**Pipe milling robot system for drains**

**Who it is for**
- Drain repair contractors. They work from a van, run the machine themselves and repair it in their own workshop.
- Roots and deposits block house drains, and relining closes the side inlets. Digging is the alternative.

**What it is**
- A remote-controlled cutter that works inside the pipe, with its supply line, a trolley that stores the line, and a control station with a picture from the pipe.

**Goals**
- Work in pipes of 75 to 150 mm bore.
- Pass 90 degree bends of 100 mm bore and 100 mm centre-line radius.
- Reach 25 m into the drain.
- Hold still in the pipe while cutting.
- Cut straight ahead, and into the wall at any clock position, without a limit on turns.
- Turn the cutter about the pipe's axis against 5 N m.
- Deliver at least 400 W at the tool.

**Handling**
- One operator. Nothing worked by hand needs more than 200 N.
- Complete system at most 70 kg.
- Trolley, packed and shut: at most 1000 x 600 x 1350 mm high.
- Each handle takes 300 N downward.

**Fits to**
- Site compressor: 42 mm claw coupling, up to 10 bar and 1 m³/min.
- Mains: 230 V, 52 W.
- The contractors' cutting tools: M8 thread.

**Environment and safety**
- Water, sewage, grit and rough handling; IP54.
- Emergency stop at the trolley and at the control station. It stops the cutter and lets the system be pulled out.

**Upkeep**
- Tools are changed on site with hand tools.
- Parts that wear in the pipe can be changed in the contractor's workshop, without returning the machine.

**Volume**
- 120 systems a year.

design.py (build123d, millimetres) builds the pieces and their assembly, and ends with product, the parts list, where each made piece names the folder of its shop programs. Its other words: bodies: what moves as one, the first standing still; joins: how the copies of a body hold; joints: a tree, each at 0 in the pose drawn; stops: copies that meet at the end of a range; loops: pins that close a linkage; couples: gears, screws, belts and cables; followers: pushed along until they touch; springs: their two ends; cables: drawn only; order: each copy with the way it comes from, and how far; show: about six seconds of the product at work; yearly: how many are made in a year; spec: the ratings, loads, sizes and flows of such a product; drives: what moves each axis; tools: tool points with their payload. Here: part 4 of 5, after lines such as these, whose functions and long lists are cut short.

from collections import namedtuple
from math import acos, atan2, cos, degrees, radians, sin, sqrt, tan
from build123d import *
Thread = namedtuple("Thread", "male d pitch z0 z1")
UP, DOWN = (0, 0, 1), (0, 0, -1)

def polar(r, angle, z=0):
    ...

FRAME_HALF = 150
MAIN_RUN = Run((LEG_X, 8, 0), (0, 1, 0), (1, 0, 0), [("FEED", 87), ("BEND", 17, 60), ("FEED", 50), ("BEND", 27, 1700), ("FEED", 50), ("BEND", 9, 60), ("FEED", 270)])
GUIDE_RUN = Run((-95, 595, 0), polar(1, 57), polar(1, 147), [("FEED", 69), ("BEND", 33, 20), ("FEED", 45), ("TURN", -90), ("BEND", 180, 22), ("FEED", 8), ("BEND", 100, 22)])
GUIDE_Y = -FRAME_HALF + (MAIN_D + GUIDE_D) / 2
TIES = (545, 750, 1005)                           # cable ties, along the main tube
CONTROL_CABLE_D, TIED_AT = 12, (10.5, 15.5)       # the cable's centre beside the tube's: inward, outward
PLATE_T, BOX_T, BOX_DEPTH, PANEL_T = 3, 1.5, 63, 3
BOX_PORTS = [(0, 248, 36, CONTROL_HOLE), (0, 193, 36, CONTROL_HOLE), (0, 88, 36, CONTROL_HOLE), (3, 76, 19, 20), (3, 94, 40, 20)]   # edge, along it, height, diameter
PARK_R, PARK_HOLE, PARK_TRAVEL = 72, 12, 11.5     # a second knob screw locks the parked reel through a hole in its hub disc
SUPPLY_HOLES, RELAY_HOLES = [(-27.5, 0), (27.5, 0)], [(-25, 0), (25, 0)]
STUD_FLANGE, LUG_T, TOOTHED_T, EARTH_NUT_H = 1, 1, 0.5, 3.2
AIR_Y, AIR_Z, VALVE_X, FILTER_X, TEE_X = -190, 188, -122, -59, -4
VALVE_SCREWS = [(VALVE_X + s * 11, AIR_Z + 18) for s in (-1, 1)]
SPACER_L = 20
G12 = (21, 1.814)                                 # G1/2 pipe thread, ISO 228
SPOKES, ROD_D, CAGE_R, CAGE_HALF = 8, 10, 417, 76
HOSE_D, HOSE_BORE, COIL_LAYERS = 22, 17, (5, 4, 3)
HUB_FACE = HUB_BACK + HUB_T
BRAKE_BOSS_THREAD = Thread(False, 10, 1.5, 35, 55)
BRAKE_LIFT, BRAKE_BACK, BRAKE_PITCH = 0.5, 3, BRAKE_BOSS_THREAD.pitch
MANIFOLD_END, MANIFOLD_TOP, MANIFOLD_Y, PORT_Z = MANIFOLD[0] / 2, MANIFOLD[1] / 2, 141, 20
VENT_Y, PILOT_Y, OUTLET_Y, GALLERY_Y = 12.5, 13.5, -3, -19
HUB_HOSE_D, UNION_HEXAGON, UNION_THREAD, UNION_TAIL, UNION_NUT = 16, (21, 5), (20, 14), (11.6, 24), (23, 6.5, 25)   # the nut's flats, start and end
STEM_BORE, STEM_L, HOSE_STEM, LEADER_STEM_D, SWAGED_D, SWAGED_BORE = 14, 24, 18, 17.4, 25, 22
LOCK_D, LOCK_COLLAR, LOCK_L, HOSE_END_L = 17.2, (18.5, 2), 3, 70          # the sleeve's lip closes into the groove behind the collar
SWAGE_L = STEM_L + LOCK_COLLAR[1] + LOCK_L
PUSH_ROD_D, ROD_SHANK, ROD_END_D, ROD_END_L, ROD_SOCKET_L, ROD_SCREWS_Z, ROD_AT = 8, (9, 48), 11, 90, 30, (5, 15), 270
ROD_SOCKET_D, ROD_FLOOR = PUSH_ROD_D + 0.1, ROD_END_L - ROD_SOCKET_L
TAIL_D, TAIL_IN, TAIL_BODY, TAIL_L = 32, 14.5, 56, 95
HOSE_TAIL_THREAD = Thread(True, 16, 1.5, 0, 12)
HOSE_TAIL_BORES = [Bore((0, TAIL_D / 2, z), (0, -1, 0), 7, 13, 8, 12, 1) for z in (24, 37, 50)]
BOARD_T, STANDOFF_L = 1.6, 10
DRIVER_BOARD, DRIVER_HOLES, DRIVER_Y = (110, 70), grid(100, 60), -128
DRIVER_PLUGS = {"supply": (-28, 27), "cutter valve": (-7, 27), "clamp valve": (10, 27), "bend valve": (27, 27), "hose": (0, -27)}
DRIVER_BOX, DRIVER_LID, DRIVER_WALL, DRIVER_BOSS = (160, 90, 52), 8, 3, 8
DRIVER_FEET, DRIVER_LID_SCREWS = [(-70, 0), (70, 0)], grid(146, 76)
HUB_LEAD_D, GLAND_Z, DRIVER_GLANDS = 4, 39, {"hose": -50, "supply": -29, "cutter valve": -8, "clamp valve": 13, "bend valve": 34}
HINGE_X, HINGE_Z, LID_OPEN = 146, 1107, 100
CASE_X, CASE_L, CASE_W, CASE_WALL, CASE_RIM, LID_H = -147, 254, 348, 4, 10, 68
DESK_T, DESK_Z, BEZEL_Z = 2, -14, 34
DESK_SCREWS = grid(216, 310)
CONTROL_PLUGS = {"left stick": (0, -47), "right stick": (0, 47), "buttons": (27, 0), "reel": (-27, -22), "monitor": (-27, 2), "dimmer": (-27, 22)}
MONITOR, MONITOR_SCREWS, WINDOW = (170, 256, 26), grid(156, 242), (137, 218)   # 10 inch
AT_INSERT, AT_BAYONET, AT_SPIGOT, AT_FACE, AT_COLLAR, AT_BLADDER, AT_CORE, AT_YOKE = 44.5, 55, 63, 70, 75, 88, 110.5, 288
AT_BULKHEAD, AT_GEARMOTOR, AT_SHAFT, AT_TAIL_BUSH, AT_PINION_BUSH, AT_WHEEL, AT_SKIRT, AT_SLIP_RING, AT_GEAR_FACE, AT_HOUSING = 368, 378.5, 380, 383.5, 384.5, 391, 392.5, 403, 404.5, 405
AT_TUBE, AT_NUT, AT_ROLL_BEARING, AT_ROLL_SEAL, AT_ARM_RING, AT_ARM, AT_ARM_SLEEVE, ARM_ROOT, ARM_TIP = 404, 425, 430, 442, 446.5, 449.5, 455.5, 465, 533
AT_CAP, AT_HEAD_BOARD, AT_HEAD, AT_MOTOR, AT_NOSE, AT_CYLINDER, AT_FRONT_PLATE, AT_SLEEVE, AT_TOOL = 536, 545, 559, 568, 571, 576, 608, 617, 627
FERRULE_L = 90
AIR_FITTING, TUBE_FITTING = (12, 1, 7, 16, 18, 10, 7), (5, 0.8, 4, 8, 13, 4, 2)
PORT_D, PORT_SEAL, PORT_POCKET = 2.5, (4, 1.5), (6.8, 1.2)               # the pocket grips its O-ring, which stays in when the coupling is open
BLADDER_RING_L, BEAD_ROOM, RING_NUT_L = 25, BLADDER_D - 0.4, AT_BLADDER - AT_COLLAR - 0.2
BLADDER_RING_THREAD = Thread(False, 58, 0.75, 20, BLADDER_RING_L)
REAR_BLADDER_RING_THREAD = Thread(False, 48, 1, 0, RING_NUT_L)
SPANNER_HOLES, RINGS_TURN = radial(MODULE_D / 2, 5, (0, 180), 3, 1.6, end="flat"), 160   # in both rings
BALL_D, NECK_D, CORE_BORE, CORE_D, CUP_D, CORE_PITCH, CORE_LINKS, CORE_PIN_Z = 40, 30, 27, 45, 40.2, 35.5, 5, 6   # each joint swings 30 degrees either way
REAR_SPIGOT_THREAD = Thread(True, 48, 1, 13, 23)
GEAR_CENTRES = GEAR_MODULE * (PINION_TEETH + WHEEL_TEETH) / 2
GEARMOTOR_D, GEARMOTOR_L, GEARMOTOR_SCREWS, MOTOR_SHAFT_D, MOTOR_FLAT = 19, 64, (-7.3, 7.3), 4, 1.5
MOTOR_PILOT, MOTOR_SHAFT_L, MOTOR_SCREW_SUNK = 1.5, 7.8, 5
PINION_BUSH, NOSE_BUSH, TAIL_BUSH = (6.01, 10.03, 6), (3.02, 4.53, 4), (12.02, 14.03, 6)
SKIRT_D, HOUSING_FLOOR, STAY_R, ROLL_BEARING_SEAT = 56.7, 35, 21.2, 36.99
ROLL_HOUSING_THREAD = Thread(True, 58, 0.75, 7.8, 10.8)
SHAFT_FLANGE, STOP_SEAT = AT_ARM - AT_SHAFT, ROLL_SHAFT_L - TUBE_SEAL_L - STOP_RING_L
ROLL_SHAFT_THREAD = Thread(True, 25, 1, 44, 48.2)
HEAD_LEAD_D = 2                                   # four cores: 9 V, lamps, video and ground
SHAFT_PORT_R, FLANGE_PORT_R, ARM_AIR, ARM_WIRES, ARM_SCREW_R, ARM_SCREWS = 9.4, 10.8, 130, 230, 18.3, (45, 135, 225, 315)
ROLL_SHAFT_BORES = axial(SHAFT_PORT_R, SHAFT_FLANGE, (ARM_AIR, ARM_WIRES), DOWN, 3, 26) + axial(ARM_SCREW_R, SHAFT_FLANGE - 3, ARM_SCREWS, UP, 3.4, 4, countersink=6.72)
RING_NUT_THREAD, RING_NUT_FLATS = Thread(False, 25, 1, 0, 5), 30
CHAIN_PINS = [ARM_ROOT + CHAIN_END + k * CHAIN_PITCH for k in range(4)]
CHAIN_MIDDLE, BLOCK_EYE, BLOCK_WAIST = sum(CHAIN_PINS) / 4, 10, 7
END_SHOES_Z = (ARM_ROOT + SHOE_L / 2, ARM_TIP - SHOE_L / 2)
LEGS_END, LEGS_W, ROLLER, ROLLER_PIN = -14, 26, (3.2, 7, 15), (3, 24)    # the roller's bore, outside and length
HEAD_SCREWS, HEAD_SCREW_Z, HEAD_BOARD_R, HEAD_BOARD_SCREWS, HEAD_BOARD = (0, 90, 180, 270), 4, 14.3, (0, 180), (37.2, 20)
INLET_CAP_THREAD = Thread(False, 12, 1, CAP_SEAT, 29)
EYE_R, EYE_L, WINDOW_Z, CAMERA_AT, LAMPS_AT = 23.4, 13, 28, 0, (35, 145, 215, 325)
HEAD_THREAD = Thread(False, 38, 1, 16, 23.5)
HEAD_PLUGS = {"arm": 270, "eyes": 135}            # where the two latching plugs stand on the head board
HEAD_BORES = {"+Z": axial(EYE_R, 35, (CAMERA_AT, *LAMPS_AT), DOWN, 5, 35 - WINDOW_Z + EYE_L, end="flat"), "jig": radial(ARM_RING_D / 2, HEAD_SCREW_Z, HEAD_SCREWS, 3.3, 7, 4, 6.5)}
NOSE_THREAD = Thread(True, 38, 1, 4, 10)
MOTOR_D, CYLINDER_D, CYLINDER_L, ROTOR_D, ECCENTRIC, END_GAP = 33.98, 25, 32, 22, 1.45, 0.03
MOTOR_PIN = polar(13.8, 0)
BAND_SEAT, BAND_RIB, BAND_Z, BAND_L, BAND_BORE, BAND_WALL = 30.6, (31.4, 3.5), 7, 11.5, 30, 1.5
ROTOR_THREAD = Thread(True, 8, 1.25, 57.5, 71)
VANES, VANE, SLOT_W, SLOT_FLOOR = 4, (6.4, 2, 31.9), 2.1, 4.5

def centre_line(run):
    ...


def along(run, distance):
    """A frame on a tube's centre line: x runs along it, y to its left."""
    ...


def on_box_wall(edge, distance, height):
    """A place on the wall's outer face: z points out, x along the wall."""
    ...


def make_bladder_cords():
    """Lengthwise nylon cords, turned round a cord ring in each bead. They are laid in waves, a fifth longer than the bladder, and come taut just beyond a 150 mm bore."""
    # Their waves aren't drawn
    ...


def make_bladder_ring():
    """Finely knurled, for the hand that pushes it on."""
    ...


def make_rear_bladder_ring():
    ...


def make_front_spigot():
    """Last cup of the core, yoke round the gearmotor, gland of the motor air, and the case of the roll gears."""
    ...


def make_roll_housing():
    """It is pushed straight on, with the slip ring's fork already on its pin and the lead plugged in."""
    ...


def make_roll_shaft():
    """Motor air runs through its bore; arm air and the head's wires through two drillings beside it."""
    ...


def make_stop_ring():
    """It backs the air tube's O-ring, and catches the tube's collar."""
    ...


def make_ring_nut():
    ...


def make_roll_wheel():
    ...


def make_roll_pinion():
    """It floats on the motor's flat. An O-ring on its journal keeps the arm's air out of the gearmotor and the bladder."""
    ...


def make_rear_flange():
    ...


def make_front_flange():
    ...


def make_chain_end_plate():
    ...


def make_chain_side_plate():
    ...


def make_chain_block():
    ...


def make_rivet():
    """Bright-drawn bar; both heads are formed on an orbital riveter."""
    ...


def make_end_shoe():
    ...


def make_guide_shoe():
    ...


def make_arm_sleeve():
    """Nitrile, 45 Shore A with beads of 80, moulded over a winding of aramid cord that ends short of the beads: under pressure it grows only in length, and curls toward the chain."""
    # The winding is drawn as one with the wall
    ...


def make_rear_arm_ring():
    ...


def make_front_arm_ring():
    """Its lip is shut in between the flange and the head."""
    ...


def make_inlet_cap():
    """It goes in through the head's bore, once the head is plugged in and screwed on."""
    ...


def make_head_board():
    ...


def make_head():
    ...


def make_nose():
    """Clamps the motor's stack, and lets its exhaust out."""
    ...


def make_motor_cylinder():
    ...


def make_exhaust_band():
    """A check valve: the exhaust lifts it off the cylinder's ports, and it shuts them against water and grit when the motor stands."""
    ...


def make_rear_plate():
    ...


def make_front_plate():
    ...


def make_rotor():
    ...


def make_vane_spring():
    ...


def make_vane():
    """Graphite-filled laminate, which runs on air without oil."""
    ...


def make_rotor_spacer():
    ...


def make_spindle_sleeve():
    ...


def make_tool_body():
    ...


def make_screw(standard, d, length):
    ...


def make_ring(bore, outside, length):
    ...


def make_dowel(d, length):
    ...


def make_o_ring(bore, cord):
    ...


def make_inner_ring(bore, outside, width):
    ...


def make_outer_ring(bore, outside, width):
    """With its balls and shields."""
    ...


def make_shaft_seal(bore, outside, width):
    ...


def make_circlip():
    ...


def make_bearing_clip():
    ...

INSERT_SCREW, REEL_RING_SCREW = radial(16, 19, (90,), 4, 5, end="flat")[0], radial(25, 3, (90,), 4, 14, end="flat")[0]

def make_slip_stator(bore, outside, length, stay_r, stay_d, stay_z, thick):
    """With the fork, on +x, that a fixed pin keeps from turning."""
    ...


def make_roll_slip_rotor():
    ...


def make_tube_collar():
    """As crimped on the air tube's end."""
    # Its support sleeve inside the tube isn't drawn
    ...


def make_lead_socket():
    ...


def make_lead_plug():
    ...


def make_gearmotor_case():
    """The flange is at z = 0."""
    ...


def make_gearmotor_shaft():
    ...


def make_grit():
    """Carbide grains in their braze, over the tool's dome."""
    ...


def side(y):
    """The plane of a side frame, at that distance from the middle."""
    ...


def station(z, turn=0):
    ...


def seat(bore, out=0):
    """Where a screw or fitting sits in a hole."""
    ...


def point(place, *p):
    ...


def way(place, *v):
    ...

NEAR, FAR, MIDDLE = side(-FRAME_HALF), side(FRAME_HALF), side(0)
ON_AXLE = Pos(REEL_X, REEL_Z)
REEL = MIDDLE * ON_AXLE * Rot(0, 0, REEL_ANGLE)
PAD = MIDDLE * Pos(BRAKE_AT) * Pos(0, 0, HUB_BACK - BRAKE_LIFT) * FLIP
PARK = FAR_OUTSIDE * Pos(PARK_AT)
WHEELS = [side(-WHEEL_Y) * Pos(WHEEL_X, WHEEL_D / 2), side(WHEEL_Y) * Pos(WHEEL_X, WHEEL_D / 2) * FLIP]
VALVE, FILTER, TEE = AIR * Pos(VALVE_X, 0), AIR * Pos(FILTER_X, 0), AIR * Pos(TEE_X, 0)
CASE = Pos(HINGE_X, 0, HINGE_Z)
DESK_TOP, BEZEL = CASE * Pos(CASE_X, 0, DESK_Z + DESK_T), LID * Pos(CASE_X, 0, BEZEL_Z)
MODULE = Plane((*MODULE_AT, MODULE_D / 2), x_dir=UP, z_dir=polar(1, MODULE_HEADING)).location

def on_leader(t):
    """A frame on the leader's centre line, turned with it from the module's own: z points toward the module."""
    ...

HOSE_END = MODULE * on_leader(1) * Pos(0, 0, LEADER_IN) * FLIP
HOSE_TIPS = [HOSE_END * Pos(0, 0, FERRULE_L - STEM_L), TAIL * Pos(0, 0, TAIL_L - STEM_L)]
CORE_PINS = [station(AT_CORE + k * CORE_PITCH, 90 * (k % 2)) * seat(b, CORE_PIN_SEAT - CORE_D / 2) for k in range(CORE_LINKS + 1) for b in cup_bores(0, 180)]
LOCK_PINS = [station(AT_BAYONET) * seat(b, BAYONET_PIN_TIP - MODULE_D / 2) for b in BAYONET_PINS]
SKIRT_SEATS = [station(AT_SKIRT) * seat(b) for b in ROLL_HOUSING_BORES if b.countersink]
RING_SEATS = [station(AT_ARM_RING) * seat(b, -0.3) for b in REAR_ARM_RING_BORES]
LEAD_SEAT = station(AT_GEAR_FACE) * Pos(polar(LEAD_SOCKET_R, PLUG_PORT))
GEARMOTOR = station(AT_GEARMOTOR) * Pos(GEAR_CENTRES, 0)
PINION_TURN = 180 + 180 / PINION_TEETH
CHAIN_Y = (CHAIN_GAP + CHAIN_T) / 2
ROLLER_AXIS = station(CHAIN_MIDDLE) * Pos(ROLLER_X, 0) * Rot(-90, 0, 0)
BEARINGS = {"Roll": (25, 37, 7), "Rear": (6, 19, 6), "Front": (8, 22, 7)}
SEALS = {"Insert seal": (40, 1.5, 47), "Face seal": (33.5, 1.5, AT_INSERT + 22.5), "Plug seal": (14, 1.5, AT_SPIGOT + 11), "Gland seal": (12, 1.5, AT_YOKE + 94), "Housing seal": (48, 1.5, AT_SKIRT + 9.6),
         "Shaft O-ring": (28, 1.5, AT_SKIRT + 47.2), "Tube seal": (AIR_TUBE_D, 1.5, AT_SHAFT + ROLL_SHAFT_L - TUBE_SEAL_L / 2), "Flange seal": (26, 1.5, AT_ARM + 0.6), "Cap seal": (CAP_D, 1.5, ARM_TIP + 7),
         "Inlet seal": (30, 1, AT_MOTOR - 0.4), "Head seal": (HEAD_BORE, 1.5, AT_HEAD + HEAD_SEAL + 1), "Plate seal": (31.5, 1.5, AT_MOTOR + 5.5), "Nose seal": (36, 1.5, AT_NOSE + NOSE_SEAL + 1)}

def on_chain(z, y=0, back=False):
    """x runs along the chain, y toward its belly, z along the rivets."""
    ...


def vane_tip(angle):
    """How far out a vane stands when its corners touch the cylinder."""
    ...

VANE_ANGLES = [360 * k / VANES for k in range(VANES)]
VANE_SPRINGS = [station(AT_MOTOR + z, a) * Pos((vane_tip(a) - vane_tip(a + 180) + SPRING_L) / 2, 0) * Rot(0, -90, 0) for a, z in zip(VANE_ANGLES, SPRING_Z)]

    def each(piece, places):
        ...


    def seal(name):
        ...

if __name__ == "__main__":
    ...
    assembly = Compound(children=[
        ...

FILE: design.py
        station(AT_BLADDER) * make_bladder_cords(),  # Bladder cords-1
        station(AT_COLLAR, RINGS_TURN) * make_rear_bladder_ring(),  # Rear bladder ring-1
        station(AT_HOUSING - BLADDER_RING_L, RINGS_TURN) * make_bladder_ring(),  # Bladder ring-1
        station(AT_YOKE) * make_front_spigot(),  # Front spigot-1
        GEARMOTOR * make_gearmotor_case(),  # Gearmotor-1
        GEARMOTOR * Rot(0, 0, PINION_TURN) * make_gearmotor_shaft(),  # Gearmotor shaft-1
        *each(make_screw("ISO4762", 2, 25), [station(AT_GEAR_FACE - MOTOR_SCREW_SUNK) * Pos(GEAR_CENTRES, y) for y in GEARMOTOR_SCREWS]),  # Motor screw
        station((AT_GEARMOTOR + MOTOR_PILOT + AT_PINION_BUSH) / 2) * Pos(GEAR_CENTRES, 0) * make_o_ring(6, 2.4),  # Pinion seal-1
        station(AT_PINION_BUSH) * Pos(GEAR_CENTRES, 0) * make_ring(*PINION_BUSH),  # Pinion bush-1
        station(AT_GEAR_FACE - NOSE_BUSH[2]) * Pos(GEAR_CENTRES, 0) * make_ring(*NOSE_BUSH),  # Pinion nose bush-1
        station(AT_WHEEL) * Pos(GEAR_CENTRES, 0) * Rot(0, 0, PINION_TURN) * make_roll_pinion(),  # Roll pinion-1
        station(AT_TAIL_BUSH) * make_ring(*TAIL_BUSH),  # Tail bush-1
        seal("Gland seal"),  # Gland seal-1
        LEAD_SEAT * make_lead_socket(),  # Lead socket-1
        LEAD_SEAT * make_lead_plug(),  # Lead plug-1
        station(AT_SKIRT) * make_roll_housing(),  # Roll housing-1
        *each(make_screw("ISO10642", 3, 10), SKIRT_SEATS),  # Housing screw
        station(AT_SKIRT + HOUSING_FLOOR - 8) * Pos(-STAY_R, 0) * make_dowel(2, 12),  # Stay pin-1
        seal("Housing seal"),  # Housing seal-1
        seal("Shaft O-ring"),  # Shaft O-ring-1
        station(AT_ROLL_BEARING) * make_inner_ring(*BEARINGS["Roll"]),  # Roll inner ring-1
        station(AT_ROLL_BEARING) * make_outer_ring(*BEARINGS["Roll"]),  # Roll outer ring-1
        station(AT_ROLL_BEARING - 1) * make_bearing_clip(),  # Bearing clip-1
        station(AT_ROLL_SEAL) * make_shaft_seal(28, 37, 4),  # Roll seal-1
        station(AT_SHAFT) * make_roll_shaft(),  # Roll shaft-1
        station(AT_TUBE) * make_tube_collar(),  # Tube collar-1
        station(AT_SHAFT + STOP_SEAT) * make_stop_ring(),  # Stop ring-1
        seal("Tube seal"),  # Tube seal-1
        station(AT_NUT) * make_ring_nut(),  # Ring nut-1
        station(AT_SLIP_RING) * make_roll_slip_rotor(),  # Slip ring rotor-1
        station(AT_GEAR_FACE + 1, 180) * make_slip_stator(22.2, 33, 17, STAY_R, 2, 15, 2),  # Slip ring stator-1
        station(AT_WHEEL) * make_roll_wheel(),  # Roll wheel-1
        station(AT_WHEEL - 1.1) * make_circlip(),  # Circlip-1

        station(AT_ARM) * make_rear_flange(),  # Rear flange-1
        station(ARM_ROOT - 8) * Pos(polar(FLANGE_PORT_R, ARM_WIRES)) * make_ring(HEAD_LEAD_D + 0.05, 4.46, 8),  # Flange potting-1
        station(ARM_TIP) * Pos(polar(HEAD_BOARD_R, ARM_WIRES)) * make_ring(HEAD_LEAD_D + 0.05, 2.96, 10),  # Potting-1
        seal("Flange seal"),  # Flange seal-1
        *each(make_screw("ISO10642", 3, 10), [station(AT_SHAFT) * seat(b) for b in ROLL_SHAFT_BORES[2:]]),  # Flange screw
        *each(make_chain_end_plate(), [on_chain(z, y, back) for z, back in ((CHAIN_PINS[0], True), (CHAIN_PINS[3], False)) for y in (-CHAIN_Y, CHAIN_Y)]),  # Chain end plate
        *each(make_chain_side_plate(), [on_chain(CHAIN_PINS[1], y) for y in (-CHAIN_Y, CHAIN_Y)]),  # Chain side plate
        *each(make_chain_block(), map(on_chain, CHAIN_PINS[::2])),  # Chain block
        *each(make_rivet(), map(on_chain, CHAIN_PINS)),  # Rivet
        *each(make_end_shoe(), map(station, END_SHOES_Z)),  # End shoe
        station(CHAIN_MIDDLE) * make_guide_shoe(),  # Guide shoe-1
        ROLLER_AXIS * Pos(0, 0, -ROLLER[2] / 2) * make_ring(*ROLLER),  # Guide roller-1
        ROLLER_AXIS * Pos(0, 0, -ROLLER_PIN[1] / 2) * make_dowel(*ROLLER_PIN),  # Guide pin-1
        station(AT_ARM_SLEEVE) * make_arm_sleeve(),  # Arm sleeve-1
        station(AT_ARM_RING) * make_rear_arm_ring(),  # Rear arm ring-1
        *each(make_screw("ISO4026", 3, 6), RING_SEATS),  # Ring screw
        station(ARM_TIP) * make_front_arm_ring(),  # Front arm ring-1
        station(ARM_TIP) * make_front_flange(),  # Front flange-1

        station(AT_CAP) * make_inlet_cap(),  # Inlet cap-1
        seal("Cap seal"),  # Cap seal-1
        seal("Inlet seal"),  # Inlet seal-1
        *each(make_ring(2.2, 4, 2), [station(AT_HEAD_BOARD - 2) * Pos(polar(HEAD_BOARD_R, a)) for a in HEAD_BOARD_SCREWS]),  # Board spacer
        station(AT_HEAD_BOARD) * make_head_board(),  # Head board-1
        *each(make_screw("ISO4762", 2, 8), [station(AT_HEAD_BOARD + BOARD_T) * Pos(polar(HEAD_BOARD_R, a)) for a in HEAD_BOARD_SCREWS]),  # Head board screw
        seal("Head seal"),  # Head seal-1
        station(AT_HEAD) * make_head(),  # Head-1
        *each(make_screw("ISO4026", 4, 6), [station(AT_HEAD) * seat(b, -0.2) for b in HEAD_BORES["jig"]]),  # Head screw
        station(AT_HEAD + WINDOW_Z - EYE_L) * Pos(polar(EYE_R, CAMERA_AT)) * make_dowel(4.9, EYE_L),  # Camera-1

        *each(make_dowel(4.9, EYE_L), [station(AT_HEAD + WINDOW_Z - EYE_L) * Pos(polar(EYE_R, a)) for a in LAMPS_AT]),  # Lamp
        station(AT_MOTOR) * make_rear_plate(),  # Rear plate-1
        seal("Plate seal"),  # Plate seal-1
        station(AT_CYLINDER) * make_motor_cylinder(),  # Motor cylinder-1
        station(AT_CYLINDER + BAND_Z) * make_exhaust_band(),  # Exhaust band-1
        station(AT_CYLINDER - 4) * Pos(MOTOR_PIN) * make_dowel(2, 8),  # Motor pin-1
        station(AT_FRONT_PLATE) * make_front_plate(),  # Front plate-1
        station(AT_MOTOR) * make_rotor(),  # Rotor-1
        *each(make_vane(), [station(AT_CYLINDER + CYLINDER_L / 2, a) * Pos(vane_tip(a), 0) for a in VANE_ANGLES]),  # Vane
        *each(make_vane_spring(), VANE_SPRINGS),  # Vane spring
        station(AT_FRONT_PLATE - END_GAP) * make_rotor_spacer(),  # Rotor spacer-1
        station(AT_MOTOR) * make_inner_ring(*BEARINGS["Rear"]),  # Rear inner ring-1
        station(AT_MOTOR) * make_outer_ring(*BEARINGS["Rear"]),  # Rear outer ring-1
        station(AT_FRONT_PLATE + 2) * make_inner_ring(*BEARINGS["Front"]),  # Front inner ring-1
        station(AT_FRONT_PLATE + 2) * make_outer_ring(*BEARINGS["Front"]),  # Front outer ring-1
        station(AT_NOSE) * make_nose(),  # Nose-1
        seal("Nose seal"),  # Nose seal-1
        station(AT_NOSE + 47) * make_shaft_seal(12, 19, 5),  # Spindle seal-1
        station(AT_SLEEVE) * make_spindle_sleeve(),  # Spindle sleeve-1
        station(AT_TOOL) * make_tool_body(),  # Tool body-1
        station(AT_TOOL) * make_grit(),  # Grit-1
    ])


def made(name, material, finish, *threads, **more):
    return {name: {"folder": name.lower().replace(" ", "_"), "material": material, "finish": finish, **({"threads": listed(threads)} if threads else {}), **more}}


def listed(threads):
    return [{"male": t.male, "d": t.d, "pitch": t.pitch, "from": [0, 0, t.z0], "to": [0, 0, t.z1]} if isinstance(t, Thread) else t for t in threads]


def tapped(at, along, d, pitch, length, male=False):
    return {"male": male, "d": d, "pitch": pitch, "from": list(Vector(at)), "to": list(Vector(at) + Vector(along) * length)}


def bought(name, what, finish=None, grams=None, *threads, material=None):
    facts = {"bought": what, "finish": finish, "grams": grams, "material": material, "threads": listed(threads)}
    return {name: {k: v for k, v in facts.items() if v}}


def copies(name, last, first=1):
    return [f"{name}-{k}" for k in range(first, last + 1)]


def put(names, source, travel=40, **more):
    """A step of assembly; source is the side that the pieces come from."""
    return {"put": [n if n[0] == "@" or n[-1].isdigit() else f"{n}-1" for n in ([names] if isinstance(names, str) else names)], "from": list(source), "travel": travel, **more}


def first(*names):
    return {"put": [n if n[-1].isdigit() else f"{n}-1" for n in names]}


def group(name, *steps):
    return {"group": name, "steps": list(steps)}


def sprung(*names):
    """Rubber rings and clips are opened and let into their grooves."""
    return {**first(*names), "in_place": "opened"}


def one_by_one(name, places, number=1, travel=20):
    """Screws and pins, each from the side of its own head."""
    return [put(f"{name}-{k}", way(place, *UP), travel) for k, place in enumerate(places, number)]


def joined(how, *pairs):
    return [[*(n if n[-1].isdigit() else f"{n}-1" for n in pair), how] for pair in pairs]


def hinge(name, on, moves, place, **more):
    return {"name": name, "type": "hinge", "on": on, "moves": moves, "at": point(place, 0, 0, 0), "axis": way(place, *UP), **more}


def cable(d, finish, *stops):
    """Each stop: body, frame, point and direction in that frame."""
    return {"d": d, "finish": finish, "through": [[body, point(place, *at), way(place, *to)] for body, place, at, to in stops]}


def run_of(body, place, *points):
    """Stops of a cable on one body; a point without a direction heads from the one before it to the one after."""
    at = [Vector(*p[:3]) for p in points]
    legs = [Vector(), *((b - a).normalized() for a, b in zip(at, at[1:])), Vector()]
    return [(body, place, at[k], p[3] if len(p) > 3 else legs[k] + legs[k + 1]) for k, p in enumerate(points)]


STEEL, MARINE, HARD, ALU, SHEET_ALU, NBR = "stainless steel 304", "stainless steel 316", "stainless steel 420", "aluminium 6061-T6", "aluminium 5052-H32", "rubber NBR"
ACETAL = "acetal (POM)"
BRIGHT, BLACK, RUBBER = "stainless steel", "#1c1c1e plastic", "black rubber"
GEARED = "sealed DC motor 19 mm, 24 V 11 W, with planetary gearbox 326:1, 1.8 N m"
BUSH = Thread(True, 22, 1, -10, 0)
X, Y, Z, BACK_X, BACK_Y = (1, 0, 0), (0, 1, 0), UP, (-1, 0, 0), (0, -1, 0)
AHEAD, BEHIND = way(MODULE, *UP), way(MODULE, *DOWN)
WORLD = Location()

PIECES = {
    **{k: v for name in ("Main tube", "Strut", "Brace", "Rail", "Cross tube", "Wheel axle", "Box plate", "Far plate", "Box wall", "Box ledge", "Swivel well", "Air bracket", "Hose guide", "Case bracket",
                         "Spoke", "Open ring", "Back ring", "Hub disc", "Hub boss", "Hub cover", "Box post", "Hub post", "Reel axle") for k, v in made(name, STEEL, BRIGHT).items()},
    **made("Case bail", STEEL, "black paint"), **made("Case tray", STEEL, "black paint"), **made("Brake boss", STEEL, BRIGHT, BRAKE_BOSS_THREAD),
    **made("Side panel", SHEET_ALU, "#8c1f38 paint"), **made("Control panel", SHEET_ALU, "dark grey paint"), **made("Monitor bezel", SHEET_ALU, "black paint"),
    **made("Valve spacer", ALU, "aluminium"), **made("Swivel socket", ALU, "black paint"), **made("Swivel pivot", STEEL, BRIGHT), **made("Brake pad", "phenolic laminate", "#7a4a22 plastic"),
    **made("Manifold", ALU, "aluminium", tapped((-MANIFOLD_END, OUTLET_Y, PORT_Z), X, 16, 1.5, 17)), **made("Hose tail", MARINE, BRIGHT, HOSE_TAIL_THREAD),
    **{k: v for name in ("Driver board", "Control board", "Head board") for k, v in made(name, "FR4", "green plastic").items()},
    **{k: v for name in ("Leader stem", "Rod end", "Coupling cone", "Coupling insert", "Bayonet ring", "Core link", "Front spigot", "Rear flange", "Front flange",
                         "Chain end plate", "Chain side plate", "Chain block", "Rear arm ring", "Front arm ring", "Rotor spacer") for k, v in made(name, MARINE, BRIGHT).items()},
    **made("Hose ferrule", MARINE, BRIGHT, set=True), **made("Swage sleeve", MARINE, BRIGHT, set=True),
    **made("Bladder", NBR, "#2b2b2c rubber"), **made("Arm sleeve", NBR, "#2b2b2c rubber"), **made("Exhaust band", "silicone", RUBBER),
    **made("Rear spigot", MARINE, BRIGHT, REAR_SPIGOT_THREAD), **made("Rear bladder ring", MARINE, BRIGHT, REAR_BLADDER_RING_THREAD), **made("Bladder ring", MARINE, BRIGHT, BLADDER_RING_THREAD),
    **made("Roll housing", MARINE, BRIGHT, ROLL_HOUSING_THREAD), **made("Inlet cap", MARINE, BRIGHT, INLET_CAP_THREAD),
    **made("Roll shaft", MARINE, BRIGHT, ROLL_SHAFT_THREAD), **made("Ring nut", "brass C360", "brass", RING_NUT_THREAD), **made("Stop ring", "brass C360", "brass"),
    **made("End shoe", ACETAL, "white plastic"), **made("Guide shoe", ACETAL, "white plastic"),
    **made("Roll wheel", "case-hardening steel 16MnCr5", "blackened steel"), **made("Roll pinion", "case-hardening steel 16MnCr5", "blackened steel"),
    **made("Head", MARINE, BRIGHT, HEAD_THREAD), **made("Nose", STEEL, BRIGHT, NOSE_THREAD),
    **made("Motor cylinder", HARD, BRIGHT), **made("Rear plate", "phosphor bronze", "bronze"), **made("Front plate", "phosphor bronze", "bronze"), **made("Rotor", HARD, BRIGHT, ROTOR_THREAD),
    **made("Spindle sleeve", HARD, BRIGHT), **made("Vane", "phenolic laminate", "#7a4a22 plastic"), **made("Vane spring", STEEL, BRIGHT), **made("Tool body", "steel C45", "#8e2230 paint", Thread(False, 8, 1.25, 0, 14)),
    **made("Rivet", STEEL, BRIGHT, set=True),

    **{k: v for name, size in {"Wheel screw": "ISO7380 M8x16", "Hub screw": "ISO7380 M6x12", "Hub set screw": "ISO4026 M8x12", "Board screw": "ISO7380 M3x6", "Bearing screw": "ISO7380 M8x25",
                               "Bearing washer": "ISO7089 M8", "Bearing nut": "ISO7040 M8", "Brake nut": "ISO4032 M10", "Sensor nut": "ISO4035 M10x1", "Earth nut": "ISO10511 M4", "Case nut": "ISO7040 M5",
                               "Post screw": "ISO7380 M6x14", "Panel washer": "ISO7089 M6", "Unit screw": "ISO7380 M3x6", "First earth nut": "ISO4032 M4", "Valve screw": "ISO4762 M5x30",
                               "Pivot screw": "ISO7380 M5x16", "Socket screw": "ISO7380 M5x12", "Case screw": "ISO7380 M5x16", "Panel screw": "ISO7380 M4x10", "Cone screw": "ISO4026 M4x10",
                               "Bayonet screw": "ISO4026 M4x8", "Axle set screw": "ISO4026 M4x6", "Motor screw": "ISO4762 M2x25", "Flange screw": "ISO10642 M3x10", "Head board screw": "ISO4762 M2x8", "Head screw": "ISO4026 M4x6",
                               "Driver lid screw": "ISO7380 M4x16", "Driver box screw": "ISO7380 M5x12", "Rod screw": "ISO10642 M3x10", "Housing screw": "ISO10642 M3x10", "Ring screw": "ISO4026 M3x6",
                               "Standoff": "STANDOFF M3x10", "Coupling dowel": "ISO2338 3x10", "Bayonet pin": "ISO2338 4x8", "Core pin": "ISO4762 M4x5", "Stay pin": "ISO2338 2x12",
                               "Motor pin": "ISO2338 2x8", "Roll inner ring": "BEARING 6805", "Roll outer ring": "BEARING 6805", "Rear inner ring": "BEARING 626",
                               "Rear outer ring": "BEARING 626", "Front inner ring": "BEARING 608", "Front outer ring": "BEARING 608"}.items() for k, v in bought(name, size, BRIGHT).items()},
    **{k: v for name, (bore, cord, _) in SEALS.items() for k, v in bought(name, f"ORING {bore}x{cord}", RUBBER, material=NBR).items()},
    **bought("Port seal", f"ORING {PORT_SEAL[0]}x{PORT_SEAL[1]}", RUBBER, material=NBR), **bought("Pinion seal", "ORING 6x2.4", RUBBER, material=NBR),
    **bought("Earth stud", "weld stud ISO 13918 PT M4 x 16, A2", BRIGHT, 1.6, Thread(True, 4, 0.7, STUD_FLANGE, 16), material=STEEL),
    **bought("Panel earth stud", "weld stud ISO 13918 PT M4 x 10", "aluminium", 0.4, Thread(True, 4, 0.7, STUD_FLANGE, 10), material=SHEET_ALU),
    **bought("Toothed washer", "toothed lock washer DIN 6798 A 4.3", BRIGHT, 0.1, material=STEEL),
    **bought("Well gasket", "self-adhesive EPDM foam strip 8 x 6, 313 long", RUBBER, 2, material="foam"), **bought("Well grommet", "grommet 20 x 16 for 2 mm wall", RUBBER, 1, material="rubber EPDM"),
    **bought("Driver box", "polycarbonate enclosure 160 x 90 x 60, IP66, base", "#b9bcbd plastic", 165, *[tapped((*p, DRIVER_BOSS), DOWN, 3, 0.5, 6) for p in DRIVER_HOLES],
             *[tapped((*p, 0), Z, 5, 0.8, 10) for p in DRIVER_FEET], *[tapped((*p, DRIVER_BOX[2]), DOWN, 4, 0.7, 10) for p in DRIVER_LID_SCREWS], material="PC"),
    **bought("Driver lid", "polycarbonate enclosure 160 x 90 x 60, IP66, lid with gasket", "#b9bcbd plastic", 60, material="PC"),
    **bought("Driver gland", "cable gland M12 x 1.5 for 3 to 6.5 mm, IP68", BLACK, 4, Thread(True, 12, 1.5, -8, 0)), **bought("Driver gland nut", "lock nut M12 x 1.5", "brass", 3, Thread(False, 12, 1.5, 0, 4)),
    **bought("Box gasket", "self-adhesive EPDM foam strip 8 x 6", RUBBER, 9, material="foam"), **bought("Desk gasket", "self-adhesive EPDM foam edge trim 6 x 5 for 2 mm sheet", RUBBER, 4, material="foam"),
    **bought("Foot", "tube foot for 25 mm tube", "#b4b4ae rubber", 25, material="rubber EPDM"),
    **bought("Grip", "sack-truck grip with knuckle guard for 25 mm tube", "#e02a2a plastic", 130, material="TPE"),
    **bought("Tyre", "pneumatic wheel 250 x 80 with 20 mm hub", "#38383a rubber", 1150, material="rubber NR"),
    **bought("Rim", "pneumatic wheel 250 x 80 with 20 mm hub", "#9b9d9e plastic", 280, material="PP"),
    **bought("Wheel washer", "large washer DIN 9021 8.4 x 24 x 2", BRIGHT, 6, material=STEEL),
    **bought("Axle plug", "sealing plug M16 x 1.5", "brass", 35, Thread(True, 16, 1.5, -10, 0)),
    **bought("Hub fitting", "screw-on hose fitting M12 x 1 for 16 x 11 braided hose, 16 bar", "brass", 38, Thread(True, 12, 1, -8, 0), Thread(True, UNION_THREAD[0], 1, UNION_HEXAGON[1], UNION_THREAD[1])),
    **bought("Union nut", "union nut M20 x 1 for 16 x 11 braided hose, 16 bar", "brass", 30, Thread(False, UNION_THREAD[0], 1, UNION_NUT[1], UNION_THREAD[1] + 2)),
    **bought("Nipple", "barbed nipple M5 for 3 mm tube", "brass", 1, Thread(True, 5, 0.8, -4, 0)),
    **bought("Air fitting", "push-in fitting M12 x 1 for 10 mm tube, with key socket, 16 bar", "chrome", 14, Thread(True, *AIR_FITTING[:2], -AIR_FITTING[2], 0)),
    **bought("Tube fitting", "push-in fitting M5 for 4 mm tube, with key socket, 16 bar", "chrome", 3, Thread(True, *TUBE_FITTING[:2], -TUBE_FITTING[2], 0)),
    **bought("Cutter valve", "3/2 pressure regulating cartridge solenoid valve, 10 bar in, 0 to 7 bar out, vents its outlet without power, 24 V 8 W", BLACK, 310, Thread(True, 20, 1.5, -9, 0)),
    **bought("Silencer", "sintered bronze exhaust silencer M12 x 1", "bronze", 18, Thread(True, 12, 1, -8, 0)),
    **{k: v for name, bar in (("Clamp valve", 3), ("Bend valve", 6)) for k, v in
       bought(name, f"3/2 proportional pressure regulating cartridge valve with relief and hand vent, 0 to {bar} bar, 24 V 4 W", BLACK, 120, Thread(True, 12, 1, -9, 0)).items()},
    **bought("Tail gland", "pressure-tight gland M8 x 1 for 4 mm, 16 bar", "brass", 6, Thread(True, 8, 1, -7, 0)),
    **bought("Hose coil", "hybrid cable and braided air hose 22 mm x 30 m with an 8 mm glass-fibre push rod in its lining, two control tubes and 8 cores", "#161616 plastic", 10500, material="TPU"),
    **bought("Hose end", "braided polyurethane hose 22 x 17, the push hose's end", "#161616 plastic", 13, material="TPU"),
    **bought("Bearing housing", "flange bearing unit KFL005, 25 mm", "zinc steel", 110),
    **bought("Bearing insert", "flange bearing unit KFL005, 25 mm", "steel", 50, tapped(*INSERT_SCREW[:2], 4, 0.7, 3.5)),
    **bought("Swivel rotor", "rotary air swivel M16 x 1.5, 10 bar", "brass", 70, Thread(True, 16, 1.5, -11, 0)), **bought("Swivel body", "rotary air swivel M16 x 1.5, 10 bar", "brass", 240),
    **bought("Reel ring rotor", "through-bore slip ring 25 x 78, 8 ways 5 A", "aluminium", 170, tapped(*REEL_RING_SCREW[:2], 4, 0.7, 12.5)), **bought("Reel ring stator", "through-bore slip ring 25 x 78, 8 ways 5 A", BLACK, 280),
    **bought("Brake screw", "star knob screw M10 x 88", BLACK, 95, Thread(True, 10, BRAKE_PITCH, -102, -14)),
    **bought("Power supply", "enclosed power supply 100-240 V AC to 24 V 2.2 A 52 W", "aluminium", 230, *[tapped((*p, 0), Z, 3, 0.5, 7) for p in SUPPLY_HOLES]),
    **bought("Safety relay", "safety relay 24 V with reset input and terminals, 2 contacts 6 A", "yellow plastic", 120, *[tapped((*p, 0), Z, 3, 0.5, 7) for p in RELAY_HOLES]),
    **bought("Pressure sensor", "air pressure sensor 0 to 16 bar, 24 V, M10 x 1", "brass", 60, Thread(True, 10, 1, -9, 0)),
    **bought("Earth lug", "ring terminal M4", "brass", 0.4),
    **bought("Stop button", "emergency stop button 22 mm, 2 NC 24 V 3 A", "#d8202a plastic", 35, BUSH), **bought("Stop collar", "emergency stop button 22 mm, 2 NC 24 V 3 A", "#f0c020 plastic", 6),
    **bought("Mains switch", "two-pole mains switch with 2 A breaker, 250 V, 22 mm", BRIGHT, 35, BUSH),
    **bought("Mains inlet", "mains inlet 250 V 10 A with earth pin, IP67, 22 mm", BRIGHT, 35, BUSH),
    **bought("Control nut", "lock nut M22 x 1", "brass", 6, Thread(False, 22, 1, 0, 4)),
    **bought("Cable gland", "cable gland M20 x 1.5 for 7 to 13 mm", BLACK, 12, Thread(True, 20, 1.5, -8, 0)), **bought("Cable gland nut", "lock nut M20 x 1.5", "brass", 6, Thread(False, 20, 1.5, 0, 4)),
    **bought("Plate gland", "cable gland M16 x 1.5 for 4 to 8 mm", BLACK, 8, Thread(True, 16, 1.5, -8, 0)), **bought("Plate gland nut", "lock nut M16 x 1.5", "brass", 5, Thread(False, 16, 1.5, 0, 4)),
    **bought("Hose grommet", "grommet 20 x 16", RUBBER, 1, material="rubber EPDM"), **bought("Panel grommet", "grommet 10 x 6", RUBBER, 1, material="rubber EPDM"),
    **bought("Cable tie", "cable tie 4.8 x 160", "#e4e4de plastic", 1, material="PA6"),
    **bought("Ball valve", "ball valve G1/2 with mounting pad, 16 bar", "chrome", 230, tapped((-30, 0, 0), X, *G12, 14), tapped((33, 0, 0), X, *G12, 14, True),
             *[tapped((x - VALVE_X, -FRAME_HALF - PLATE_T / 2 - SPACER_L - AIR_Y, z - AIR_Z), BACK_Y, 5, 0.8, 10) for x, z in VALVE_SCREWS]),
    **bought("Valve lever", "ball valve G1/2 with mounting pad, 16 bar", "#e03048 plastic", 70),
    **bought("Claw coupling", "claw coupling 42 mm, G1/2 male", "#c8b27a paint", 170, tapped((0, 0, 0), X, *G12, 12, True)),
    **bought("Filter head", "air filter G1/2, 5 micron, with bowl and drain", "#3f86c8 paint", 300, tapped((-28, 0, 0), X, *G12, 20), tapped((28, 0, 0), BACK_X, *G12, 20)),
    **bought("Filter bowl", "air filter G1/2, 5 micron, with bowl and drain", "#9a9890 plastic", 110),
    **bought("Tee", "tee G1/2 with M10 x 1 branch", "brass", 120, tapped((-39, 0, 0), X, *G12, 12, True), tapped((30, 0, 0), BACK_X, *G12, 14), tapped((0, 0, 17), DOWN, 10, 1, 8)),
    **bought("Hose union", "hose union G1/2 for 16 mm hose", "brass", 75, tapped((-11, 0, 0), X, *G12, 11, True)),
    **bought("Push-in fitting", "push-in fitting M10 x 1 for 6 mm tube", BLACK, 12, Thread(True, 10, 1, -6, 0)),
    **bought("Index plunger", "index plunger M10 x 1 with pull ring", BRIGHT, 22, Thread(True, 10, 1, -16, 0)),
    **bought("Case base", "outdoor case 360 x 305 x 185 with panel bosses", BLACK, 1350, *[tapped((x + CASE_X, y, DESK_Z), DOWN, 4, 0.7, 10) for x, y in DESK_SCREWS], material="PP"),
    **bought("Case lid", "outdoor case 360 x 305 x 185 with panel bosses", BLACK, 850, *[tapped((x + CASE_X, y, BEZEL_Z + DESK_T), Z, 4, 0.7, 10) for x, y in DESK_SCREWS], material="PP"),
    **bought("Monitor", "10 inch video monitor with recorder, BNC and USB, 24 V 10 W", "#0c1016 plastic", 620, *[tapped((*p, 0), Z, 3, 0.5, 7) for p in MONITOR_SCREWS]),
    **bought("Joystick", "two-axis Hall joystick 5 V, 22 mm", BLACK, 40, BUSH), **bought("Push button", "push button 22 mm, 24 V 1 A", BRIGHT, 25, BUSH),
    **bought("Dimmer", "potentiometer 10k with knob, 22 mm", BLACK, 25, BUSH),
    **bought("Case socket", "12-pole panel socket 5 A, M22", BLACK, 30, BUSH, Thread(True, 20, 1, 7, 17)),
    **bought("Case plug", "12-pole plug 5 A with bend guard", "#a8a29a plastic", 70, Thread(False, 20, 1, 0, 11)),
    **bought("Leader", "braided polyurethane hose 23 x 17, 16 bar", "#2f82c8 plastic", 35, material="TPU"),
    **bought("Hose contacts", "sealed 8-pole contact insert 7 mm, pads, 1.5 A", BLACK, 2), **bought("Module contacts", "sealed 8-pole contact insert 7 mm, spring pins, 1.5 A", BLACK, 2),
    **bought("Gearmotor", GEARED, "steel", 92, *[tapped((0, y, 0), DOWN, 2, 0.4, 5.5) for y in GEARMOTOR_SCREWS]),
    **bought("Gearmotor shaft", GEARED, "steel", 1.7), **bought("Pinion bush", "sintered bronze bush ISO 2795 6 x 10 x 6", "bronze", 2, material="sintered bronze"),
    **bought("Pinion nose bush", "wrapped bronze bush ISO 3547 3 x 4.5 x 4", "bronze", 0.3, material="phosphor bronze"), **bought("Tail bush", "wrapped bronze bush ISO 3547 12 x 14 x 6", "bronze", 2, material="phosphor bronze"),
    **bought("Lead socket", "M5 socket, 4 poles 1 A, keyed, pressure-tight to 10 bar", "chrome", 1.5, Thread(True, 5, 0.5, 0, 4)), **bought("Lead plug", "M5 plug, 4 poles 1 A, keyed", BLACK, 1, Thread(False, 5, 0.5, 0, 4)),
    **bought("Bladder cords", "dipped nylon cord 0.8 mm, laid up with two bead rings", "#d8d2bc fabric", 12, material="fabric"),
    **bought("Potting", "epoxy potting resin", BLACK, 0.1, material="resin"), **bought("Flange potting", "silicone potting compound", RUBBER, 0.1, material="silicone"),
    **bought("Slip ring rotor", "through-bore slip ring 15 x 33, 4 ways 2 A", "brass", 14), **bought("Slip ring stator", "through-bore slip ring 15 x 33, 4 ways 2 A", BLACK, 22),
    **bought("Roll seal", "radial shaft seal 28 x 37 x 4", RUBBER, 4, material=NBR), **bought("Spindle seal", "radial shaft seal 12 x 19 x 5 with PTFE-faced lip, runs dry to 18 m/s", RUBBER, 2, material="rubber FKM"),
    **bought("Circlip", "circlip DIN 471 12 x 1", "blackened steel", 0.5, material="spring steel"), **bought("Bearing clip", "spiral retaining ring for 37 mm bore, 1 mm", BRIGHT, 2, material="stainless spring steel 301"),
    **bought("Tube collar", "crimp ferrule with support sleeve for 10 x 7 tube", "brass", 2.8, material="brass C260"),
    **bought("Guide pin", "grooved pin ISO 8740 3 x 24, A2", BRIGHT, 1.3, material=STEEL), **bought("Guide roller", "nylon spacer 3.2 x 7 x 15", "white plastic", 0.5, material="PA6"),
    **bought("Board spacer", "nylon spacer 2.2 x 4 x 2", "white plastic", 0.1, material="PA6"),
    **bought("Camera", "sealed colour camera 5 mm with sapphire window, 5 V 0.4 W", "#10141c plastic", 1.5),
    **bought("Lamp", "sealed white LED lamp 5 mm, 3 V 30 mA", "#f6f4e6 plastic", 1),
    **bought("Grit", "tungsten carbide grit 14 mesh in a nickel silver matrix", "#8e2230 paint", 9, material="nickel silver"),
}

BODIES = {
    "frame": [],
    "reel": [*copies("Spoke", SPOKES), "Open ring-1", "Back ring-1", "Hub disc-1", "Hub boss-1", *copies("Hub post", 4), "Hub cover-1", *copies("Hub screw", 10), "Reel axle-1",
             *copies("Hub set screw", 2), "Axle plug-1", *copies("Hub fitting", 2), *copies("Union nut", 2), "Manifold-1", "Cutter valve-1", "Clamp valve-1", "Bend valve-1", "Hose tail-1", *copies("Tail gland", 3), "Silencer-1",
             "Hose end-2", "Swage sleeve-2", "Driver box-1", "Driver lid-1", *copies("Driver lid screw", 4), *copies("Driver box screw", 2), *copies("Driver gland", 5), *copies("Driver gland nut", 5),
             "Driver board-1", *copies("Board screw", 4), "Hose coil-1", *copies("Bearing insert", 2), *copies("Axle set screw", 3), "Swivel rotor-1", "Reel ring rotor-1", *copies("Nipple", 2)],
    "brake": ["Brake screw-1", "Brake pad-1", "Brake nut-1"],
    "reel lock": ["Brake screw-2", "Brake nut-2"],
    "near wheel": ["Tyre-1", "Rim-1"], "far wheel": ["Tyre-2", "Rim-2"],
    "lever": ["Valve lever-1"],
    "lid": ["Case lid-1", "Monitor bezel-1", "Monitor-1", *copies("Board screw", 12, 9), *copies("Panel screw", 8, 5), "Panel grommet-2", "Desk gasket-2"],
    "module": ["Hose ferrule-1", "Leader stem-1", "Hose end-1", "Rod end-1", *copies("Rod screw", 2), "Leader-1", "Swage sleeve-1", "Coupling cone-1", "Coupling insert-1", *copies("Cone screw", 3), "Insert seal-1", "Face seal-1",
               "Plug seal-1", *copies("Port seal", 2), "Coupling dowel-1", "Hose contacts-1", "Module contacts-1", *copies("Nipple", 4, 3), "Bayonet ring-1", "Bayonet screw-1", *copies("Bayonet pin", len(LOCK_PINS)),
               "Rear spigot-1", *copies("Core link", CORE_LINKS), *copies("Core pin", len(CORE_PINS)), *copies("Air fitting", 2), *copies("Tube fitting", 2), "Bladder-1", "Bladder cords-1", "Rear bladder ring-1",
               "Bladder ring-1", "Front spigot-1", "Gearmotor-1", *copies("Motor screw", 2), "Pinion seal-1", "Pinion bush-1", "Pinion nose bush-1", "Tail bush-1", "Gland seal-1", "Lead socket-1", "Lead plug-1",
               "Roll housing-1", *copies("Housing screw", len(SKIRT_SEATS)), "Stay pin-1", "Housing seal-1", "Shaft O-ring-1", "Roll outer ring-1", "Bearing clip-1", "Roll seal-1", "Slip ring stator-1"],
    "pinion": ["Gearmotor shaft-1", "Roll pinion-1"],
    "arm root": ["Roll shaft-1", "Tube collar-1", "Stop ring-1", "Tube seal-1", "Roll inner ring-1", "Ring nut-1", "Slip ring rotor-1", "Roll wheel-1", "Circlip-1", "Rear flange-1", "Flange seal-1", *copies("Flange screw", 4),
                 *copies("Chain end plate", 2), "Rivet-1", "End shoe-1", "Flange potting-1", "Arm sleeve-1", "Rear arm ring-1", *copies("Ring screw", 3)],
    "first block": ["Chain block-1"], "middle link": [*copies("Chain side plate", 2), "Rivet-2", "Rivet-3", "Guide shoe-1", "Guide roller-1", "Guide pin-1"], "second block": ["Chain block-2"],
    "head": [*copies("Chain end plate", 4, 3), "Rivet-4", "End shoe-2", "Front arm ring-1", "Front flange-1", "Inlet cap-1", "Cap seal-1", *copies("Board spacer", 2), "Head board-1", *copies("Head board screw", 2),
             "Head seal-1", "Head-1", *copies("Head screw", 4), "Camera-1", *copies("Lamp", 4), "Rear plate-1", "Motor cylinder-1", "Motor pin-1", "Front plate-1", "Rear outer ring-1",
             "Front outer ring-1", "Nose-1", "Spindle seal-1", "Potting-1", "Air fitting-3", "Exhaust band-1", "Inlet seal-1", "Plate seal-1", "Nose seal-1"],
    "spindle": ["Rotor-1", *copies("Vane spring", 2), "Rotor spacer-1", "Rear inner ring-1", "Front inner ring-1", "Spindle sleeve-1", "Tool body-1", "Grit-1"],
    **{f"vane {k}": [f"Vane-{k}"] for k in range(1, VANES + 1)},
}

JOINS = [
    # TIG welds
    *joined("weld", *[(f"{a}-{k}", f"{b}-{k}") for k in (1, 2) for a, b in (("Rail", "Main tube"), ("Rail", "Strut"), ("Brace", "Main tube"), ("Brace", "Strut"), ("Strut", "Main tube"))],
            *[(a, f"Main tube-{k}") for k in (1, 2) for a in ("Cross tube-1", "Cross tube-2", "Case bracket")], ("Wheel axle", "Strut-1"), ("Wheel axle", "Strut-2"),
            ("Box plate", "Strut-1"), ("Box plate", "Brace-1"), ("Far plate", "Strut-2"), ("Far plate", "Brace-2"), ("Box wall", "Box plate"), ("Box ledge", "Box wall"), ("Swivel well", "Box plate"), ("Air bracket", "Rail-1"),
            ("Air bracket", "Brace-1"), ("Hose guide", "Main tube-1"), ("Case bail", "Case bracket"), ("Brake boss", "Far plate"), ("Brake boss-2", "Far plate"), ("Hub boss", "Hub disc"),
            *[(spoke, to) for spoke in copies("Spoke", SPOKES) for to in ("Hub disc", "Open ring", "Back ring")],
            *[(f"Chain end plate-{k}", "Rear flange" if k < 3 else "Front flange") for k in range(1, 5)]),
    *joined("weld", ("Earth stud", "Box plate"), ("Panel earth stud", "Side panel")),      # by capacitor discharge, which leaves the outer face unmarked
    *joined("press", *[(f"{a}-{k}", f"Main tube-{k}") for k in (1, 2) for a in ("Foot", "Grip")], *[(s, "Control panel") for s in copies("Standoff", 4)],
            ("Coupling dowel", "Coupling insert"), *[(p, "Bayonet ring") for p in copies("Bayonet pin", len(LOCK_PINS))], ("Stay pin", "Roll housing"), ("Guide pin", "Guide shoe"),
            *[(bush, "Front spigot") for bush in ("Pinion bush", "Pinion nose bush", "Tail bush")], ("Roll seal", "Roll housing"), ("Roll inner ring", "Roll shaft"), ("Roll outer ring", "Roll housing"), ("Spindle seal", "Nose"),
            ("Rear inner ring", "Rotor"), ("Rear outer ring", "Rear plate"), ("Front inner ring", "Rotor"), ("Front outer ring", "Front plate"), ("Exhaust band", "Motor cylinder")),
    # Each hose is pushed over its stem's ribs, and the sleeve is swaged onto hose and stem
    *joined("press", ("Leader", "Coupling cone"), ("Leader", "Leader stem"), ("Hose end-1", "Leader stem"), ("Hose end-2", "Hose tail")),
    *joined("crimp", *[("Hose ferrule", on) for on in ("Leader", "Leader stem", "Hose end-1")], ("Swage sleeve-1", "Leader"), ("Swage sleeve-1", "Coupling cone"), ("Swage sleeve-2", "Hose end-2"), ("Swage sleeve-2", "Hose tail")),
    # Each ring shuts a bead in, and squeezes the rubber by 15 % or more
    *joined("press", ("Rear bladder ring", "Bladder"), ("Bladder ring", "Bladder"), ("Bladder", "Rear spigot"), ("Bladder", "Front spigot"),
            ("Rear arm ring", "Arm sleeve"), ("Arm sleeve", "Rear flange"), ("Front arm ring", "Arm sleeve"), ("Arm sleeve", "Front flange")),
    *joined("snap", ("End shoe-1", "Chain end plate-1"), ("End shoe-1", "Chain end plate-2"), ("End shoe-2", "Chain end plate-3"), ("End shoe-2", "Chain end plate-4"),
            *[("Guide shoe", plate) for plate in copies("Chain side plate", 2)]),
    *joined("stake", *[("Rivet-1", plate) for plate in copies("Chain end plate", 2)], *[(rivet, plate) for rivet in copies("Rivet", 3, 2) for plate in copies("Chain side plate", 2)],
            *[("Rivet-4", plate) for plate in copies("Chain end plate", 4, 3)]),
    *joined("overmould", ("Bladder", "Bladder cords")),
    *joined("glue", ("Camera", "Head"), *[(lamp, "Head") for lamp in copies("Lamp", 4)], ("Slip ring rotor", "Roll shaft"), ("Spindle sleeve", "Rotor"), ("Lead socket", "Front spigot"),
            ("Potting", "Front flange"), ("Flange potting", "Rear flange"), ("Box gasket", "Box ledge"), ("Well gasket", "Side panel"), ("Desk gasket-1", "Control panel"), ("Desk gasket-2", "Monitor bezel"),
            ("Hose contacts", "Coupling insert"), ("Module contacts", "Rear spigot"), ("Brake pad", "Brake screw")),
    # Threadlocker, which also seals, and flange sealant under the gearmotor
    *joined("glue", ("Brake nut", "Brake screw"), ("Brake nut-2", "Brake screw-2"), ("Ring nut", "Roll shaft"), ("Gearmotor", "Front spigot"), *[(screw, "Rod end") for screw in copies("Rod screw", 2)],
            *[(f"Core pin-{k + 1}", f"Core link-{k // 2}" if k > 1 else "Rear spigot") for k in range(len(CORE_PINS))],
            *[(screw, into) for name, count, into in (("Wheel screw", 2, "Wheel axle"), ("Hub set screw", 2, "Hub boss"), ("Cone screw", 3, "Coupling cone"), ("Ring screw", 3, "Rear flange"),
                                                      ("Motor screw", 2, "Gearmotor"), ("Flange screw", 4, "Rear flange"), ("Head screw", 4, "Head"), ("Head board screw", 2, "Front flange"))
              for screw in copies(name, count)]),
    # Air fittings and the screws through the case's floor are set in sealant, and the push rod is bonded into its end; these aren't listed
    *joined("braze", ("Grit", "Tool body")),
    *joined("tie", *[(tie, "Main tube-1") for tie in copies("Cable tie", 3)]),
]

BRAKE_RANGE = [360 * mm / BRAKE_PITCH for mm in (-BRAKE_BACK, BRAKE_LIFT)]
PARK_RANGE = [0, 360 * PARK_TRAVEL / BRAKE_PITCH]
JOINTS = [
    {"name": "push", "type": "slide", "on": "frame", "moves": "module", "at": point(station(240), 0, 0, 0), "axis": AHEAD, "range": [0, 30000], "loose": True},
    hinge("roll", "module", "arm root", station(AT_ROLL_BEARING)),
    hinge("roll motor", "module", "pinion", GEARMOTOR),
    hinge("bend", "arm root", "head", on_chain(CHAIN_MIDDLE), range=[0, 90], flexes="Arm sleeve-1"),
    hinge("first rivet", "arm root", "first block", on_chain(CHAIN_PINS[0]), range=[-25, 25]),
    hinge("second rivet", "first block", "middle link", on_chain(CHAIN_PINS[1]), range=[-25, 65]),
    hinge("third rivet", "middle link", "second block", on_chain(CHAIN_PINS[2]), range=[-25, 65]),
    hinge("spindle", "head", "spindle", station(AT_FRONT_PLATE)),
    *[{"name": f"vane {k}", "type": "slide", "on": "spindle", "moves": f"vane {k}", "at": point(station(AT_CYLINDER + CYLINDER_L / 2, a), 8, 0, 0), "axis": way(station(0, a), *X),
       "range": [round(SLOT_FLOOR + VANE[0] - vane_tip(a), 2), round(vane_tip(180) - vane_tip(a) + 0.05, 2)]} for k, a in enumerate(VANE_ANGLES, 1)],
    hinge("reel", "frame", "reel", REEL, holds_by=["Brake pad-1", "Hub disc-1"]),
    {"name": "brake", "type": "screw", "on": "frame", "moves": "brake", "at": point(PAD, 0, 0, 90), "axis": list(BACK_Y), "pitch": BRAKE_PITCH, "range": BRAKE_RANGE},
    {"name": "reel lock", "type": "screw", "on": "frame", "moves": "reel lock", "at": point(PARK, 0, 0, 0), "axis": list(BACK_Y), "pitch": BRAKE_PITCH, "range": PARK_RANGE},
    hinge("near wheel", "frame", "near wheel", WHEELS[0]), hinge("far wheel", "frame", "far wheel", WHEELS[1]),
    hinge("air valve", "frame", "lever", VALVE * Rot(-90, 0, 0), range=[0, 90], holds_by=["Valve lever-1", "Ball valve-1"]),
    hinge("lid", "frame", "lid", CASE * Rot(-90, 0, 0), range=[-LID_OPEN, 0]),
]


def tied(distance):
    """A stop of the control cable beside the near main tube, heading down it; between the ties it stands further off."""
    place = NEAR * along(MAIN_RUN, distance).location
    return "frame", place, (0, -TIED_AT[0], TIED_AT[1] + (0 if distance in TIES else 7)), BACK_X


def lead(d, finish, body, place, *points):
    return cable(d, finish, *run_of(body, place, *points))


def desk_lead(device, plug, dip=52):
    """From the back of a control to its plug on the board under the panel."""
    x, y = -CONTROL_PLUGS[plug][0], CONTROL_PLUGS[plug][1]
    return lead(3, GREY, "frame", DESK_TOP, (*device, -28, DOWN), ((device[0] + x) / 2, (device[1] + y) / 2, -dip), (x, y, -STANDOFF_L - BOARD_T, UP))


def from_driver(plug):
    """From a plug of the driver board out through its gland, in the reel's frame."""
    (x, y), lane, wall, bend = DRIVER_PLUGS[plug], DRIVER_GLANDS[plug], DRIVER_BOX[1] / 2, 3 * HUB_LEAD_D + 1
    inside = [(x, y, DRIVER_BOSS + BOARD_T, UP), (lane, wall - 8 - bend, GLAND_Z - bend, UP) if y > 0 else (lane / 2, y + 22, GLAND_Z, (-1, 1.5, 0))]
    return [(px, py + DRIVER_Y, pz + HUB_FACE, to) for px, py, pz, to in (*inside, (lane, wall - 8, GLAND_Z, Y), (lane, wall + 23, GLAND_Z, Y))]


def in_tail(k):
    """Down through one of the three glands of the hose tail, in the reel's frame."""
    return [(TAIL_X - HOSE_TAIL_BORES[k].at[2], MANIFOLD_Y + OUTLET_Y, HUB_FACE + PORT_Z + z, DOWN) for z in (27, 6)]


def through_leader(beside_rod, angle):
    """Stops of a tube or cable from the push hose, past the rod's end and through the leader, to the cone's mouth."""
    past_rod = [(BESIDE_SOCKET, FERRULE_L / 2 + z) for z in (ROD_END_L, ROD_FLOOR - 3)] + [(BUNDLE_R, z) for z in (FERRULE_L, STEM_L)]
    stops = run_of("module", HOSE_END, *[ring(r, -beside_rod, z, DOWN) for r, z in past_rod])
    for t, twist in ((0.82, 0), (0.66, 0.2), (0.5, 0.5), (0.34, 0.8)):
        stops += run_of("module", MODULE * on_leader(t), ring(BUNDLE_R, beside_rod + twist * (angle - beside_rod), 0, UP))
    return stops + run_of("module", MODULE, *[ring(BUNDLE_R, angle, z, UP) for z in (0, SWAGE_L + 2)])

def eye_lead(eye, side_by, colour):
    """From the head board's plug round the inlet cap, and through the head's lead room to the back of the camera or a lamp. Its slack lets the head be plugged in before it goes on."""
    plug, gate = HEAD_PLUGS["eyes"] + 2 * side_by, eye + 1.2 * side_by
    sweep = (gate - plug + 180) % 360 - 180
    round_cap = [ring(HEAD_BOARD_R + 1.5 + side_by / 2, plug + sweep * k / 4, AT_HEAD - 4 + k / 2) for k in range(1, 4) if abs(sweep) > 40]
    return lead(0.8, colour, "head", MODULE, ring(HEAD_BOARD_R, plug, AT_HEAD_BOARD + BOARD_T, UP), *round_cap, ring(18, gate, AT_HEAD + 2, UP), ring(18, gate, AT_HEAD + 8, UP),
                ring(EYE_R - 2.8, gate, AT_HEAD + 11.9, polar(1, gate, 0.4)), ring(EYE_R, gate, AT_HEAD + WINDOW_Z - EYE_L, UP))


def lamp_link(start, end):
    """Round the head's lead room from one lamp's cathode to the next one's anode."""
    back = AT_HEAD + WINDOW_Z - EYE_L
    between = [ring(EYE_R, a, back - 2.6, polar(1, a + 90)) for a in (start + 8, (start + end) / 2, end - 8)]
    return lead(0.8, GREY, "head", MODULE, ring(EYE_R, start + 1.2, back, DOWN), *between, ring(EYE_R, end - 1.2, back, UP))


def ring(r, angle, z, *heading):
    return *polar(r, angle, z), *heading


GREY, RED, AIR_LINE, BROWN, EARTH = "grey plastic", "red plastic", "#2f82c8 plastic", "#7a4a22 plastic", "#9ab820 plastic"
INWARD = polar(1, -34)                            # from the box's front wall
DEVICE_BACKS = [tuple((on_box_wall(*p[:3]) * Pos(0, 0, -28)).position) for p in BOX_PORTS[:3]]
INNER_COIL_R = CAGE_R - (ROD_D + HOSE_D) / 2 - (len(COIL_LAYERS) - 1) * (HOSE_D - 0.3) * cos(radians(30))
SIDE_VIEW, TAIL_X = MIDDLE * ON_AXLE, TAIL_IN - MANIFOLD_END
EYE = side(GUIDE_Y) * Pos(centre_line(GUIDE_RUN).edges().filter_by(GeomType.CIRCLE).sort_by(SortBy.LENGTH)[-1].arc_center)
BESIDE_SOCKET, BUNDLE_R, LINES_R, TUBE_FLOOR = 6.1, 4.9, 11, 2   # where tubes and wires lie beside the rod end, in the stems and in the core; how far from its seat a fitting stops its tube
HOSE_LEAVES = -50, 22                             # where the hose lifts off the coil: angle, and distance from the middle

# Rails
#   Mains, 100 to 240 V, 2 A: inlet, two-pole switch with breaker, power supply. Earth: inlet, stud on the box plate, and from there power supply and side panel.
#   24 V logic, 0.7 A of the supply's 2.2 A: safety relay, monitor and control board by the control cable; driver board by the reel's slip ring.
#   24 V drives, 1.1 A at the most: through the safety relay's contacts, which either stop button opens, and the reel's slip ring to the driver board.
#   5 V, 0.5 A: a converter on the control board and one on the driver board. 9 V, 0.5 A: driver board, down the hose to the head board.
# Drives and inputs
#   Roll motor, 24 V, limited to 0.4 A to spare its gearbox: DRV8871 on the driver board; two cores of the hose, coupling contacts, motor lead.
#   Cutter valve, 0.33 A, and the pressure valves of bladder and arm, 0.17 A each: MOSFETs on the driver board, a lead each. Without power all three vent:
#   the cutter valve dumps the hose through the manifold's silencer in under a second, and the bladder, behind 30 m of 2.5 mm bore, is the last to let go.
#   Camera, 5 V 80 mA: regulator on the head board. Lamps, two strings of 30 mA: dimmed by a MOSFET on the driver board. Both by hose, contacts, lead plug, roll slip ring and arm lead.
#   Video: camera, both slip rings, control cable, control board, monitor. Joysticks, buttons, dimmer and pressure sensor: inputs of the control board, which talks RS-485 to the driver board.
CABLES = [
    cable(HOSE_D, RUBBER, *run_of("frame", SIDE_VIEW, ring(INNER_COIL_R - HOSE_D, *HOSE_LEAVES, polar(1, 43)), ring(312, -20, 40), ring(296, 0, 62), ring(280, 22, 92), ring(262, 50, 108, polar(1, 150))),
          *run_of("frame", EYE, (49, 0, 0, BACK_X), (0, 0, 0, BACK_X)), *run_of("frame", WORLD, (-162, -130, 702, (-0.96, -0.26, -0.13)), (-287, -175, 675), (-405, -240, 624), (-496, -310, 552), (-556, -380, 470, (-0.4, -0.6, -0.7))),
          *run_of("module", WORLD, (-604, -500, 330, (-0.1, -0.6, -0.8))), *run_of("module", HOSE_TIPS[0], (0, 0, HOSE_END_L, DOWN))),
